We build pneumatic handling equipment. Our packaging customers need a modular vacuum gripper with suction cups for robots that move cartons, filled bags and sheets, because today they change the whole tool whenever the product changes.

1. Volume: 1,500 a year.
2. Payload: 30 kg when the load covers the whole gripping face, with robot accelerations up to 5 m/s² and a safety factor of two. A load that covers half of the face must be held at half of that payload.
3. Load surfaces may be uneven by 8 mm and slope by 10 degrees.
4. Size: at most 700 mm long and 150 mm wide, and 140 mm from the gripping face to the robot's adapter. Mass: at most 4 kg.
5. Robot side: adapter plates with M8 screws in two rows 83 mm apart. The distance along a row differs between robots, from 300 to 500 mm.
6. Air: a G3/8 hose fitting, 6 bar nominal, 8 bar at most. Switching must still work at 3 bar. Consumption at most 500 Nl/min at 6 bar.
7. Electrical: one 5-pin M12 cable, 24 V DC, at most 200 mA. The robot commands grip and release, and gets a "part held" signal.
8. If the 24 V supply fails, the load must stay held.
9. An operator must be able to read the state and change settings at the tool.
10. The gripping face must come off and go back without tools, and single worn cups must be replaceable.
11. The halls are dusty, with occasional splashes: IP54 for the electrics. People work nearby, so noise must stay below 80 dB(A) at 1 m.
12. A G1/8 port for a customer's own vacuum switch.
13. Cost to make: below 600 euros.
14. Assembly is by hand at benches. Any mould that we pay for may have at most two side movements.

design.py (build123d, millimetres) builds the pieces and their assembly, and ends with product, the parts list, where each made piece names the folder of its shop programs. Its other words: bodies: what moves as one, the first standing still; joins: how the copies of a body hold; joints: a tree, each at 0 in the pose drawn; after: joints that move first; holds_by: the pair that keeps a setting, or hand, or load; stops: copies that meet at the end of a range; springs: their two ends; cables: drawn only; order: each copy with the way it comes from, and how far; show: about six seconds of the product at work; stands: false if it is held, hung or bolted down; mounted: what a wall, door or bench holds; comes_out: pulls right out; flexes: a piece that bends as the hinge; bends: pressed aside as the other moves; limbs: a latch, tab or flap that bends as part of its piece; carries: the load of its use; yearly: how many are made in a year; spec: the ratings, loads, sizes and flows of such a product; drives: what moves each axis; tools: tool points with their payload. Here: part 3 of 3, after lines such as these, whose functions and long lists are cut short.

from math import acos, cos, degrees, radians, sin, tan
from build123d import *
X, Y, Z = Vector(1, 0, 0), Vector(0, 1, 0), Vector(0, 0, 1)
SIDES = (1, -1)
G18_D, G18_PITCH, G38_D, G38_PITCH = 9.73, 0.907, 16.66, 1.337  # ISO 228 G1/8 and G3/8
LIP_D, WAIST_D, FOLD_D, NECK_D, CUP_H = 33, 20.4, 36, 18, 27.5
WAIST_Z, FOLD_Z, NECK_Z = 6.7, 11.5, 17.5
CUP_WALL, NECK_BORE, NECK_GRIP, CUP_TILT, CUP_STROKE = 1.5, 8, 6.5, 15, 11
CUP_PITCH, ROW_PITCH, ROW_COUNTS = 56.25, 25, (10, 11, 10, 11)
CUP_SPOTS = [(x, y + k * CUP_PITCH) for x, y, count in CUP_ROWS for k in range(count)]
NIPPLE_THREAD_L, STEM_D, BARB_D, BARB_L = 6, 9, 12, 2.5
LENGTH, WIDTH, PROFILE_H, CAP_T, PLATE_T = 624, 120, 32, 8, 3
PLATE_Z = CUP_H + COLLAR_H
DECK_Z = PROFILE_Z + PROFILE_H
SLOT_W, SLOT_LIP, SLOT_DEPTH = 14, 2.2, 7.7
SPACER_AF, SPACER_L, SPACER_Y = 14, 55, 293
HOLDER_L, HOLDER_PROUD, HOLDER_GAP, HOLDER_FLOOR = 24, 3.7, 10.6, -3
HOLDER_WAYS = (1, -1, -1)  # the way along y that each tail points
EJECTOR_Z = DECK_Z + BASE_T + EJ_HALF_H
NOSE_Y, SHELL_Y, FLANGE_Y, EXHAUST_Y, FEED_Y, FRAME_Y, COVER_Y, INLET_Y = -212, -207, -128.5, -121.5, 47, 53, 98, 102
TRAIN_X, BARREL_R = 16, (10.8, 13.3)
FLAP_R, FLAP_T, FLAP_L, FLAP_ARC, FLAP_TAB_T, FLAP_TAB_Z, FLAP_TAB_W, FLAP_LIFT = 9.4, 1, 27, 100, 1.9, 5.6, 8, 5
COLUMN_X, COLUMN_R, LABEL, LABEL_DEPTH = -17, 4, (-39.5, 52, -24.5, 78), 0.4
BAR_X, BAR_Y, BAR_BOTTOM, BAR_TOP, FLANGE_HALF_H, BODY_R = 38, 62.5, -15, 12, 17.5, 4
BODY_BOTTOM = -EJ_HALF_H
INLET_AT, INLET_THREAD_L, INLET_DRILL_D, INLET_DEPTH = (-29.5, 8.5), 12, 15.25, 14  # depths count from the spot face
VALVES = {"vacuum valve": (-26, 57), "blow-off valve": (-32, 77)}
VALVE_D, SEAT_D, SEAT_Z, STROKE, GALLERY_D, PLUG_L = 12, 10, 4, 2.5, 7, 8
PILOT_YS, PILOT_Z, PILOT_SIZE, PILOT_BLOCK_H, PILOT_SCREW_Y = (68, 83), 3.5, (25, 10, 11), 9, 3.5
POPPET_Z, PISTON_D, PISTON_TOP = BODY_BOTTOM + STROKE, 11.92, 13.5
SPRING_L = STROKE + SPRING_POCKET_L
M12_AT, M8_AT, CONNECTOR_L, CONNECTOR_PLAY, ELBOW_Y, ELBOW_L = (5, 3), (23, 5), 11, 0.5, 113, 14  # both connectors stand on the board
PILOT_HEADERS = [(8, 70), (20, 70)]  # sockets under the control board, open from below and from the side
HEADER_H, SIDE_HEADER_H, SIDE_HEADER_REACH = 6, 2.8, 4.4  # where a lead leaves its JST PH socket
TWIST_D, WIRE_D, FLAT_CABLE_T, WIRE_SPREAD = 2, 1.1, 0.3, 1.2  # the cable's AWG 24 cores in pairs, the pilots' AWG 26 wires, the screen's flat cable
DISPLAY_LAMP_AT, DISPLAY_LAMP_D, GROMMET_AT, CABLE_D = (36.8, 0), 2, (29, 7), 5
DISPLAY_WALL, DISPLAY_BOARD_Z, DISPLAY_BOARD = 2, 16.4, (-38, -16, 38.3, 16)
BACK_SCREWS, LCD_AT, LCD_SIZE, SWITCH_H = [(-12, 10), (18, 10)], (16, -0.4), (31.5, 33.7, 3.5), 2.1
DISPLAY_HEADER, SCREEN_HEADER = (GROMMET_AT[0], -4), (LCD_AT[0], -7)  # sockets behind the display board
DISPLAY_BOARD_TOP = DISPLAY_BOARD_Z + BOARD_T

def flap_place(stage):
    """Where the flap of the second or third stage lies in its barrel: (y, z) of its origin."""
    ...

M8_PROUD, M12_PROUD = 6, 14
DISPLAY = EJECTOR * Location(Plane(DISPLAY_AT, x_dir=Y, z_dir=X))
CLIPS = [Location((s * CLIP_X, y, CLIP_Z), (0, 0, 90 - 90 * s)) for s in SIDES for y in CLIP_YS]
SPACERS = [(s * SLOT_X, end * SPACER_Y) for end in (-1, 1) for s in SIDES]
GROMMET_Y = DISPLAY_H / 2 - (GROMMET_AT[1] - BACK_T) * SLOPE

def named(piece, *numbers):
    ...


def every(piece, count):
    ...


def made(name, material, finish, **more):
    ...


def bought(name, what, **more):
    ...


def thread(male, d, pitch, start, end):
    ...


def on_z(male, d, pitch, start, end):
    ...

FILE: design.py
def put(names, way=None, travel=0, **more):
    return {"put": names, **({"from": list(way), "travel": travel} if way else {}), **more}


def ej(x, y, z):
    return [x, y, z + EJECTOR_Z]


def on_display(x, y, z):
    return list((DISPLAY * Location((x, y, z))).position)


def lead(d, colour, *points):
    return {"d": d, "finish": f"{colour} plastic", "through": [["frame", point, list(way)] for point, way in points]}


def there_and_back(d, beside, *points):
    """Two leads side by side: plus, and minus, each twisted with the signals that lie next to it in the plug. A point's third word turns the pair."""
    return [lead(d, colour, *((list(Vector(point) + [beside, *turned][-1] * s * WIRE_SPREAD), way) for point, way, *turned in points)) for s, colour in zip(SIDES, ("brown", "blue"))]


CUPS, COIL_LEAD = len(CUP_SPOTS), (COLUMN_X + PILOT_SIZE[2], -3)  # x and z where the wires leave a pilot
SPACER_TRAVELS = [157.1, 157.1, 170.7, 184]  # until each meets the ejector, or the display's plug
ORANGE, GREY, NYLON, RING = "#f2733a plastic", "#4a4d4c plastic", "PA6-GF30", {"material": "rubber NBR", "finish": "black rubber"}
STAINLESS, BLACK = {"material": "stainless steel 304", "finish": "stainless steel"}, {"finish": "blackened steel"}
SPONGE = ("foam", "black rubber")
BELLOWS_NAMES, FOLD_NAMES, CLIP_NAMES, SPACER_NAMES, NUT_NAMES, FLAP_NAMES = (
    [f"{name} {k + 1}" for k in range(count)] for name, count in (("bellows", CUPS), ("fold", CUPS), ("clip", 6), ("spacer", 4), ("spacer slide", 4), ("flap", 4)))
CLIP_OPEN = 122  # its back then meets the lip of the side slot
PLATE_DROP = 8  # the plate is then clear of the end caps, and is taken away by hand
FOLD_RISE, FOLD_TURN, FOLD_ROOT_Z = CUP_STROKE / 2, 1, NECK_Z - 2
FOLD_ARM = FOLD_RISE / sin(radians(FOLD_TURN))
INSERTS = [*((f"Holder insert-{k}", f"Clip holder-{k}") for k in range(1, 7)), *((name, "Ejector base-1") for name in every("Base insert", 4)),
           *((name, "Ejector housing-1") for name in every("Bracket insert", 4) + every("Lid insert", 4) + every("Valve insert", 4)), *((name, "Display back-1") for name in every("Back insert", 2))]

product = {
    "name": "Vacuum area gripper, 624 mm, with 42 bellows cups and multi-stage ejector",
    "yearly": 1500,
    "pieces": {
        **made("Profile", "aluminium 6063-T6", "aluminium"),
        **made("End gasket", *SPONGE),
        **made("End cap", NYLON, ORANGE),
        **made("Spacer", "aluminium 6061-T6", "aluminium"),
        **made("Clip holder", NYLON, ORANGE),
        **made("Clip", "stainless spring steel 301", "stainless steel", flexible=True),
        **made("Carrier plate", "aluminium 5052-H32", "aluminium", threads=[thread(False, G18_D, G18_PITCH, (x, y, 0), (x, y, PLATE_T)) for x, y in CUP_SPOTS]),
        **made("Plate gasket", *SPONGE),
        **made("Nipple", "PA6", "black plastic", threads=on_z(True, G18_D, G18_PITCH, 0, NIPPLE_THREAD_L)),
        **made("Orifice insert", "brass C360", "brass"),
        **made("Cup", "rubber NR", "#585b5e rubber"),
        **made("Ejector base", NYLON, ORANGE),
        **made("Base seal", *SPONGE),
        **made("Ejector housing", NYLON, GREY),
        **made("Diffuser tube", "acetal (POM)", "black plastic"),
        **made("Flap", "rubber NBR", "black rubber"),
        **made("Drive nozzle", "brass C360", "brass"),
        **made("Silencer", NYLON, "#565a58 plastic"),
        **made("Silencer liner", "felt", "grey felt"),
        **made("Lid gasket", *SPONGE),
        **made("Lid", "aluminium 5052-H32", "#2f2b28 anodised aluminium"),
        **made("Valve body", "aluminium 6061-T6", "#4a4d4c anodised aluminium"),
        **made("Poppet", "brass C360", "brass"),
        **made("Seat washer", "rubber NBR", "black rubber"),
        **made("Valve spring", "stainless steel 304", "stainless steel"),
        **made("Valve plate", "aluminium 5052-H32", "#4a4d4c anodised aluminium"),
        **made("Control board", "FR4", "green plastic"),
        **made("Control frame", NYLON, ORANGE),
        **made("Frame gasket", *SPONGE),
        **made("Control cover", NYLON, GREY),
        **made("Cover gasket", *SPONGE),
        **made("Bracket", "mild steel S235", "zinc steel"),
        **made("Display back", "PC-ABS", ORANGE),
        **made("Display shell", "PC-ABS", GREY),
        **made("Display window", "acrylic", "clear"),
        **made("Keypad", "silicone", "#3f4241 rubber"),
        **made("Display board", "FR4", "green plastic"),
        **bought("Cap screw", "ISO7380 M5x16", **STAINLESS),
        **bought("Port seal", "polyamide sealing washer for G1/8", material="PA6", finish="black plastic", grams=0.1),
        **bought("Port plug", "blanking plug G1/8, nickel-plated", material="brass", finish="nickel", grams=5, threads=on_z(True, G18_D, G18_PITCH, 0, -6)),
        **bought("Slot nut", "T-slot nut M8, slot 8, with leaf spring", material="steel", finish="zinc steel", grams=11, threads=on_z(False, 8, 1.25, -0.5, 0.3 - SLOT_DEPTH)),
        **bought("Foot nut", "T-slot nut M4, slot 8, with leaf spring", material="steel", finish="zinc steel", grams=8, threads=on_z(False, 4, 0.7, -0.5, 0.3 - SLOT_DEPTH)),
        **bought("Stud", "ROD M8x20"),
        **bought("Holder insert", "INSERT M3x3"),
        **bought("Holder screw", "ISO4026 M3x5"),
        **bought("Clip pin", "hinge pin 4 x 24 for plastics, knurled at one end", grams=2.4, **STAINLESS),
        **bought("Base insert", "INSERT M4x6"),
        **bought("Housing screw", "ISO4762 M4x10"),
        **bought("Foot screw", "ISO10642 M4x10", **BLACK),
        **bought("Bracket insert", "INSERT M5x6"),
        **bought("Lid insert", "INSERT M3x6"),
        **bought("Valve insert", "INSERT M3x6"),
        **bought("First ring", "ORING 14x1.5", **RING),
        **bought("Second ring", "ORING 16x1.5", **RING),
        **bought("Third ring", "ORING 18x1.5", **RING),
        **bought("Nozzle ring", "ORING 13x1.5", **RING),
        **bought("Spigot ring", "ORING 7.5x1.5", **RING),
        **bought("Piston ring", "ORING 9x1.5", **RING),
        **bought("Face ring", "ORING 4x1.5", **RING),
        **bought("Valve ring", "O-ring 16 x 1.5 NBR", grams=0.1, **RING),
        **bought("Display seal", "O-ring 68 x 1.2 NBR", grams=0.3, **RING),

        **bought("Sensor ring", "ORING 2.2x0.8", **RING),
        **bought("Silencer screw", "TAPPING 2.9x13", **STAINLESS),
        **bought("Lid screw", "ISO10642 M3x8", **BLACK),
        **bought("Inlet screen", "inlet screen for G3/8, 350 micron mesh in a sprung rim", grams=1, **STAINLESS),
        **bought("Gallery plug", "sealing plug M8 x 1 x 8, with thread sealant", grams=2, threads=on_z(True, 8, 1, 0, -PLUG_L), **STAINLESS),
        **bought("Valve plate screw", "ISO10642 M3x8"),
        **bought("Valve body screw", "ISO4762 M3x12"),
        **bought("Vacuum pilot", "10 mm sub-base solenoid valve 3/2 normally closed, 24 V 1 W, 8 bar, with port seal and JST PH lead", material="PBT", finish="black plastic", grams=9),
        **bought("Pilot valve", "10 mm sub-base solenoid valve 3/2 normally open, 24 V 1 W, 8 bar, with port seal and JST PH lead", material="PBT", finish="black plastic", grams=9),
        **bought("Pilot screw", "ISO4762 M1.6x12"),
        **bought("Vacuum sensor", "pressure sensor MS5837-02BA, 3.3 V, 2 bar absolute", finish="white plastic", grams=0.1),
        **bought("Pressure sensor", "pressure sensor MS5837-30BA, 3.3 V, 30 bar absolute", finish="white plastic", grams=0.1),
        **bought("Board dowel", "ISO2338 2x8"),
        **bought("Board screw", "ISO7045 M2.5x6"),
        **bought("Status lens", "light pipe for a 3 mm hole", material="PC", finish="white plastic", grams=0.1),
        **bought("Supply plug", "angled board connector M12 A-coded, 5 pins, 60 V 4 A, with panel seal", material="brass", finish="nickel", grams=13, threads=on_z(True, 12, 1, 0, M12_PROUD)),
        **bought("Supply plug nut", "panel nut M12 x 1", material="brass", finish="nickel", grams=2, threads=on_z(False, 12, 1, 0, 2.5)),
        **bought("Display socket", "angled board connector M8, 4 poles, 30 V 3 A, with panel seal", material="brass", finish="nickel", grams=6,
                 threads=on_z(True, 10, 0.75, 0, M8_PROUD) + on_z(False, 8, 1, M8_PROUD, M8_PROUD - 5.5)),
        **bought("Display socket nut", "panel nut M10 x 0.75", material="brass", finish="nickel", grams=1.5, threads=on_z(False, 10, 0.75, 0, 2.5)),
        **bought("Cover screw", "ISO4762 M3x45", **STAINLESS),
        **bought("Cable plug", "angled cable connector M8, 4 pins, 30 V 3 A", material="TPU", finish="black plastic", grams=6, threads=on_z(True, 8, 1, 0, -5)),
        **bought("Bracket screw", "ISO4762 M5x10", **STAINLESS),
        **bought("Back insert", "INSERT M3x4"),
        **bought("Back screw", "ISO10642 M3x6"),
        **bought("Screen", "colour TFT display module 1.54 inch, 3.3 V 0.15 W, on foam tape", material="glass", finish="white plastic", grams=5),
        **bought("Display lens", "light pipe for a 2 mm hole", material="PC", finish="#3fd23f plastic", grams=0.1),
        **bought("Grommet", "strain relief grommet, moulded on the 5 mm cordset", grams=0.2, **RING),
        **bought("Display screw", "TAPPING 2.2x19"),
    },
    "bodies": {
        "frame": ["Profile-1"],
        "plate": ["Carrier plate-1", "Plate gasket-1", *every("Nipple", CUPS), *every("Orifice insert", CUPS)],
        **{name: [f"Cup-{k}"] for k, name in enumerate(BELLOWS_NAMES, 1)},
        **{name: [f"Poppet-{k}", f"Piston ring-{k}", f"Seat washer-{k}"] for k, name in enumerate(VALVES, 1)},
        **{name: [f"Clip-{k}"] for k, name in enumerate(CLIP_NAMES, 1)},
        **{name: [f"Slot nut-{k}"] for k, name in enumerate(NUT_NAMES, 1)},
        **{name: [f"Spacer-{k}", f"Stud-{k}"] for k, name in enumerate(SPACER_NAMES, 1)},
    },
    # Screws and studs in metal threads are set with locking compound, nipples and plugs with thread sealant; the screws of valve body, cover and display have sealant under their heads
    "joins": [
        ["Plate gasket-1", "Carrier plate-1", "glue"], ["Lid gasket-1", "Lid-1", "glue"], *[[f"End gasket-{k}", f"End cap-{k}", "glue"] for k in (1, 2)],
        *[[seal, "Ejector base-1", "glue"] for seal in every("Base seal", 2)],
        ["Control frame-1", "Valve body-1", "glue"], ["Frame gasket-1", "Control frame-1", "glue"], ["Cover gasket-1", "Control cover-1", "glue"],
        *[[f"Orifice insert-{k}", f"Nipple-{k}", "press"] for k in range(1, CUPS + 1)],  # pressed in until its barb snaps into the groove
        *[[f"Cup-{k}", f"Nipple-{k}", "press"] for k in range(1, CUPS + 1)],  # the neck is stretched over the barb
        *[[f"Clip pin-{k}", f"Clip holder-{k}", "press"] for k in range(1, 7)],
        *[[insert, host, "press"] for insert, host in INSERTS],  # knurled, and melted in
        *[[part, "Valve body-1", "press"] for part in ("Inlet screen-1", *every("Board dowel", 2))],
        *[[f"{part}-1", "Control board-1", "solder"] for part in ("Vacuum sensor", "Pressure sensor", "Supply plug", "Display socket")],
        ["Status lens-1", "Control cover-1", "glue"], ["Display lens-1", "Display shell-1", "glue"],
        ["Display window-1", "Display shell-1", "glue"], ["Screen-1", "Display board-1", "glue"],
    ],
    "joints": [
        *[{"name": name, "type": "slide", "on": "frame", "moves": name, "at": ej(*spot, POPPET_Z), "axis": [0, 0, -1], "range": [0, STROKE]} for name, spot in VALVES.items()],
        *[{"name": name, "type": "hinge", "on": "frame", "moves": name, "at": list(place.position), "axis": [0, -1 if place.position.X > 0 else 1, 0], "range": [0, CLIP_OPEN],
           "holds_by": [f"Clip-{k + 1}", f"Clip pin-{k + 1}"]} for k, (name, place) in enumerate(zip(CLIP_NAMES, CLIPS))],
        {"name": "plate", "type": "slide", "on": "frame", "moves": "plate", "at": [0, 0, PLATE_Z], "axis": [0, 0, -1], "range": [0, PLATE_DROP], "comes_out": True,
         "after": {name: 60 for name in CLIP_NAMES}, "holds_by": ["Clip-1", "Carrier plate-1"]},
        *[{"name": name, "type": "hinge", "on": "plate", "moves": name, "at": [*spot, NECK_Z], "axis": [0, 1, 0], "range": [-CUP_TILT, CUP_TILT], "flexes": f"Cup-{k}"}
          for k, (name, spot) in enumerate(zip(BELLOWS_NAMES, CUP_SPOTS), 1)],
        *[{"name": NUT_NAMES[k], "type": "slide", "on": "frame", "moves": NUT_NAMES[k], "at": [x, y, DECK_Z], "axis": [0, -1 if y > 0 else 1, 0], "range": [0, SPACER_TRAVELS[k]],
           "after": {SPACER_NAMES[k]: 180}, "holds_by": [f"Slot nut-{k + 1}", "Profile-1"]} for k, (x, y) in enumerate(SPACERS)],
        *[{"name": SPACER_NAMES[k], "type": "screw", "on": NUT_NAMES[k], "moves": SPACER_NAMES[k], "at": [x, y, DECK_Z], "axis": [0, 0, 1], "pitch": 1.25, "range": [0, 2160],
           "comes_out": True} for k, (x, y) in enumerate(SPACERS)],
    ],
    "limbs": [
        *[{"name": name, "of": f"Cup-{k}", "box": [[-FOLD_D, -FOLD_D, -1], [FOLD_D, FOLD_D, FOLD_ROOT_Z]], "at": [x, y - FOLD_ARM, FOLD_ROOT_Z + FOLD_RISE / 2], "axis": [1, 0, 0],
           "range": [0, FOLD_TURN]} for k, (name, (x, y)) in enumerate(zip(FOLD_NAMES, CUP_SPOTS), 1)],
        *[{"name": FLAP_NAMES[2 * train + stage], "of": f"Flap-{2 * train + stage + 1}", "box": [[-FLAP_R, -FLAP_L - 1, 0], [FLAP_R, -2, FLAP_R + 1]],
           "at": ej(s * TRAIN_X, flap_place(stage)[0] - 2, flap_place(stage)[1] + FLAP_R - 3.5), "axis": [1, 0, 0], "range": [0, FLAP_LIFT]}
          for train, s in enumerate(SIDES) for stage in (0, 1)],
    ],
    "stops": [{"joint": name, "at": at, "between": pair} for k, name in enumerate(VALVES, 1)
              for at, pair in ((0, [f"Seat washer-{k}", "Valve body-1"]), (STROKE, [f"Poppet-{k}", "Valve plate-1"]))]
    + [{"joint": name, "at": CLIP_OPEN, "between": [f"Clip-{k}", "Profile-1"]} for k, name in enumerate(CLIP_NAMES, 1)]
    + [{"joint": "plate", "at": 0, "between": ["Carrier plate-1", "Profile-1"]}],
    "bends": [[clip, "Carrier plate-1"] for clip in every("Clip", 6)],
    "springs": [{"copy": f"Valve spring-{k}", "from": ["frame", ej(*spot, BODY_BOTTOM)], "to": [name, ej(*spot, BODY_BOTTOM + SPRING_L)]} for k, (name, spot) in enumerate(VALVES.items(), 1)],
    # Each poppet is a small air cylinder. The supply on its 10 mm seat breaks its ring loose from 2 bar on and, less spring and ring, opens it with 39 N at 6 bar and 55 N at 8.
    # Open, it has the supply on both sides of its piston once the pilot fills, and the spring shuts it against the ring's friction
    "drives": [{"joint": name, "by": ["Valve body-1", f"Poppet-{k}"], "rated": 39, "peak": 55, "speed": 250} for k, name in enumerate(VALVES, 1)],
    "tools": [{"on": "Carrier plate-1", "at": [0, 0, 0], "payload_kg": 30}],
    # Rail 24 V DC, 170 mA at most, from the robot by the M12 plug on the control board (1 plus, 3 minus, 2 blow-off, 5 vacuum off, 4 part held or IO-Link);
    # fused and guarded against reversed poles.
    #   Vacuum pilot and blow-off pilot, 42 mA each: low-side switches Q1 and Q2 with freewheel diodes, by two wires and a keyed plug each.
    #   Pin 4: an IO-Link transceiver that limits it to 100 mA, cuts out when hot, and bears surges and reversed poles.
    #   Display, 15 mA: 24 V, minus and two data lines, by the M8 socket on the control board and the black cable.
    # Rail 3.3 V, 20 mA, from the control board's converter: processor, transceiver, both sensors (soldered on) and the status lamp.
    # Rail 3.3 V, 70 mA, from the display board's converter: processor, screen (by its flat cable), keys, lamp and NFC tag.
    # The robot's stop, or a broken lead, takes the 24 V away and both pilots drop out. The vacuum pilot then vents its piston, so the ejector runs and the load is held;
    # the other pilot fills its piston, and blow-off stays shut. Powering the vacuum pilot lets the load go; blow-off hastens that. As drawn there is no air, and the springs shut both poppets.
    "cables": [
        {"d": CABLE_D, "finish": "black rubber", "through": [
            ["frame", ej(M8_AT[0] + ELBOW_L, ELBOW_Y, M8_AT[1]), [1, 0, 0]], ["frame", ej(61, 100, 14), [0.2, -0.75, 0.6]],
            ["frame", ej(62, 70, 33), [-0.1, -0.9, 0.45]], ["frame", ej(57, 38, 43), [-0.15, -1, 0]], ["frame", on_display(GROMMET_AT[0], GROMMET_Y + 4, GROMMET_AT[1]), [0, 0, -1]],
            ["frame", on_display(GROMMET_AT[0], GROMMET_Y - 4, GROMMET_AT[1]), [0, 0, -1]]]},
        *there_and_back(TWIST_D, -Y, (on_display(GROMMET_AT[0], GROMMET_Y - 4, GROMMET_AT[1]), -Z),
                        (on_display(DISPLAY_HEADER[0], DISPLAY_HEADER[1] + SIDE_HEADER_REACH, DISPLAY_BOARD_Z - SIDE_HEADER_H), -Z)),
        lead(FLAT_CABLE_T, "orange", (on_display(LCD_AT[0], DISPLAY_BOARD[1] - 0.9, DISPLAY_BOARD_TOP), -X), (on_display(LCD_AT[0], DISPLAY_BOARD[1] - 0.9, DISPLAY_BOARD_Z), -X),
             (on_display(LCD_AT[0], DISPLAY_BOARD[1] + 0.3, DISPLAY_BOARD_Z - 1.2), Z), (on_display(SCREEN_HEADER[0], SCREEN_HEADER[1] - 4.4, DISPLAY_BOARD_Z - 1.2), Z)),
        *[wire for y, (x, at) in zip(PILOT_YS, PILOT_HEADERS) for wire in there_and_back(
            WIRE_D, Y, (ej(COIL_LEAD[0], y - 2, COIL_LEAD[1]), X), (ej(x - 6, (y + at) / 2 - 2, COIL_LEAD[1]), X), (ej(x, at, BAR_TOP - HEADER_H), Z))],
    ],
    "order": [
        put(["Profile-1"]),
        # The foot nuts are pushed in to a gauge, and their leaf springs keep them there
        put(named("Foot nut", 1, 3), -Y, 260), put(named("Foot nut", 2, 4), Y, 300),
        put(named("Slot nut", 1, 2), -Y, 30), put(named("Slot nut", 3, 4), Y, 30),
        # Each clip is pinned to its holder in a bench press, and slid in with it
        *[{"group": f"holder {k}", "steps": [put([f"Clip holder-{k}"]), put([f"Holder insert-{k}"], -out, 10), put([f"Clip-{k}"], out, 20), put([f"Clip pin-{k}"], -way * Y, HOLDER_L + 5)]}
          for k, (out, way) in enumerate(((s * X, way) for s in SIDES for way in HOLDER_WAYS), 1)],
        *[put([f"@holder {k}"], way, travel) for pair, way, travel in (((2, 5), -Y, 310), ((1, 4), -Y, 45), ((3, 6), Y, 45)) for k in pair],
        put(named("Holder screw", 1, 2, 3), X, 15), put(named("Holder screw", 4, 5, 6), -X, 15),
        *[{"group": f"cap {k}", "steps": [put([f"End cap-{k}"]), put([f"End gasket-{k}"], way, 10)]} for k, way in ((1, Y), (2, -Y))],
        put(["@cap 1"], -Y, 15), put(named("Cap screw", 1, 2), -Y, 25), put(["@cap 2"], Y, 15), put(named("Cap screw", 3, 4), Y, 25),
        put(["Port seal-1"], Z, 10), put(["Port plug-1"], Z, 15),
        {"group": "base", "steps": [put(["Ejector base-1"]), put(every("Base insert", 4), -Z, 15), put(["Base seal-1"], -Z, 10), put(["Base seal-2"], Z, 10)]},
        put(["@base"], Z, 20), put(every("Foot screw", 4), Z, 20),
        *[{"group": f"tube {k}", "steps": [put([f"Diffuser tube-{k}"]), put([f"{ring} ring-{k}" for ring in ("First", "Second", "Third")], in_place="opened"),
                                           put(named("Flap", 2 * k - 1, 2 * k), Z, 15)]} for k in (1, 2)],
        *[{"group": f"nozzle {k}", "steps": [put([f"Drive nozzle-{k}"]), put([f"Nozzle ring-{k}", f"Spigot ring-{k}"], in_place="opened")]} for k in (1, 2)],
        *[{"group": f"poppet {k}", "steps": [put([f"Poppet-{k}"]), put([f"Piston ring-{k}"], in_place="opened"), put([f"Seat washer-{k}"], Z, 10)]} for k in (1, 2)],
        {"group": "silencer", "steps": [put(["Silencer-1"]), put(["Silencer liner-1"], Y, 90)]},
        {"group": "valves", "steps": [
            put(["Valve body-1"]), put(["Gallery plug-1"], X, 15), put(["Inlet screen-1"], Y, 25), put(["@poppet 1"], -Z, 25), put(["@poppet 2"], -Z, 25),
            put(every("Valve spring", 2), -Z, 15), put(every("Valve ring", 2), -Z, 10), put(["Valve plate-1"], -Z, 10), put(every("Valve plate screw", 4), -Z, 15),
            put(every("Board dowel", 2), Z, 15), put(["Vacuum pilot-1", "Pilot valve-1"], X, 60), put(every("Pilot screw", 4), X, 60), put(every("Face ring", 2), -Y, 10)]},
        {"group": "board", "steps": [put(["Control board-1"]), put(["Vacuum sensor-1", "Pressure sensor-1", "Supply plug-1", "Display socket-1"], -Z, 10),
                                     put(every("Sensor ring", 2), in_place="opened")]},
        {"group": "frame", "steps": [put(["Control frame-1"]), put(["Frame gasket-1"], Y, 10)]},
        {"group": "cover", "steps": [put(["Control cover-1"]), put(["Status lens-1"], Z, 10), put(["Cover gasket-1"], -X, 10)]},
        {"group": "ejector", "steps": [
            put(["Ejector housing-1"]), put(every("Bracket insert", 4) + every("Lid insert", 4), Z, 15), put(every("Valve insert", 4), Y, 15),
            put(["@tube 1"], -Y, 150), put(["@tube 2"], -Y, 150), put(["@nozzle 1"], Y, 30), put(["@nozzle 2"], Y, 30),
            put(["@silencer"], -Y, 15), put(every("Silencer screw", 2), -Y, 20), put(["@valves"], Y, 15), put(every("Valve body screw", 4), Y, 25),
            # The pilots are plugged in while the bay is open all round; no wire leads to the cover
            put(["@frame"], Y, 60), put(["@board"], Z, 25), put(every("Board screw", 2), Z, 15),
            put(["@cover"], Y, 60), put(["Supply plug nut-1", "Display socket nut-1"], Y, 20), put(every("Cover screw", 2), Y, 50)]},
        {"group": "lid", "steps": [put(["Lid-1"]), put(["Lid gasket-1"], -Z, 10)]},
        put(["@ejector"], Z, 20), put(every("Housing screw", 4), Z, 50), put(["@lid"], Z, 10), put(every("Lid screw", 4), Z, 15),
        {"group": "display back", "steps": [put(["Display back-1"]), put(every("Back insert", 2), -X, 10), put(["Display seal-1"], X, 20)]},
        {"group": "display board", "steps": [put(["Display board-1"]), put(["Screen-1"], X, 10)]},
        {"group": "display", "steps": [
            put(["Display shell-1"]), put(["Display window-1", "Display lens-1"], X, 10), put(["Keypad-1"], -X, 30), put(["@display board"], -X, 30), put(["Grommet-1"], Z, 10),
            put(["@display back"], -X, 25), put(every("Display screw", 4), -X, 30), put(["Bracket-1"], -X, 15), put(every("Back screw", 2), -X, 20)]},
        put(["@display"], X, 25), put(every("Bracket screw", 2), Z, 20), put(["Cable plug-1"], Y, 15),
        put(every("Stud", 4), Z, 15), put(every("Spacer", 4), Z, 20),
        {"group": "gripping plate", "steps": [put(["Carrier plate-1"]), put(["Plate gasket-1"], Z, 10), put(every("Nipple", CUPS), -Z, 15), put(every("Orifice insert", CUPS), -Z, 20),
                                              put(every("Cup", CUPS), -Z, 15)]},
        # The clips stand open while the plate is offered up, and are then latched
        put(["@gripping plate"], -Z, 20, aside={f"Clip-{k}": [15 if k < 4 else -15, 0, 0] for k in range(1, 7)}),
    ],
    "show": [
        {"move": {"vacuum valve": STROKE, **{name: FLAP_LIFT for name in FLAP_NAMES}, **{name: FOLD_TURN for name in FOLD_NAMES}}, "seconds": 0.8},
        {"light": True, "move": {name: 0 for name in FLAP_NAMES}, "seconds": 0.5},
        {"move": {"vacuum valve": 0, "blow-off valve": STROKE, **{name: 0 for name in FOLD_NAMES}}, "seconds": 0.5},
        {"move": {"vacuum valve": STROKE, "blow-off valve": 0, **{name: 8 * x / ROW_PITCH for name, (x, _) in zip(BELLOWS_NAMES, CUP_SPOTS)}}, "seconds": 0.5},
        {"move": {"vacuum valve": 0, "blow-off valve": STROKE, **{name: 0 for name in BELLOWS_NAMES}}, "seconds": 0.5},
        {"move": {"blow-off valve": 0, **{name: 180 for name in SPACER_NAMES}}, "seconds": 0.4},
        {"move": {**{name: 100 for name in NUT_NAMES}, **{name: 80 for name in CLIP_NAMES}}, "seconds": 0.8},
        {"move": {"plate": PLATE_DROP}, "seconds": 0.5},
        {"move": {"plate": 0}, "seconds": 0.5},
        {"move": {name: 0 for name in CLIP_NAMES + NUT_NAMES}, "seconds": 0.8},
        {"move": {name: 0 for name in SPACER_NAMES}, "seconds": 0.4},
    ],
    "carries": [{"on": ["Carrier plate-1"], "newtons": 1650}],
    "stands": False,
    "mounted": every("Spacer", 4),
    "spec": {
        "size": [LENGTH, None, DECK_Z + SPACER_L],
        "grams": 3400,
        "volts": 24, "watts": 4, "ip": 54,
        "loads": [{"in": "Valve body-1", "bar": 8}],
        "mates": [["Valve body-1", "G3/8"], ["Profile-1", "G1/8"], ["Spacer-1", "M8"]],
        "flows": [{"of": "air", "bar": 6, "in": ej(INLET_AT[0], INLET_Y - 5, INLET_AT[1]), "out": ej(8, NOSE_Y + 2, 0), "open": {"vacuum valve": STROKE}, "shut": {"vacuum valve": 0}, "bore": 1.5},
                  {"of": "air", "bar": 6, "in": ej(INLET_AT[0], INLET_Y - 5, INLET_AT[1]), "out": [*CUP_SPOTS[0], FOLD_Z], "open": {"blow-off valve": STROKE}, "shut": {"blow-off valve": 0}, "bore": 1}],
    },
}
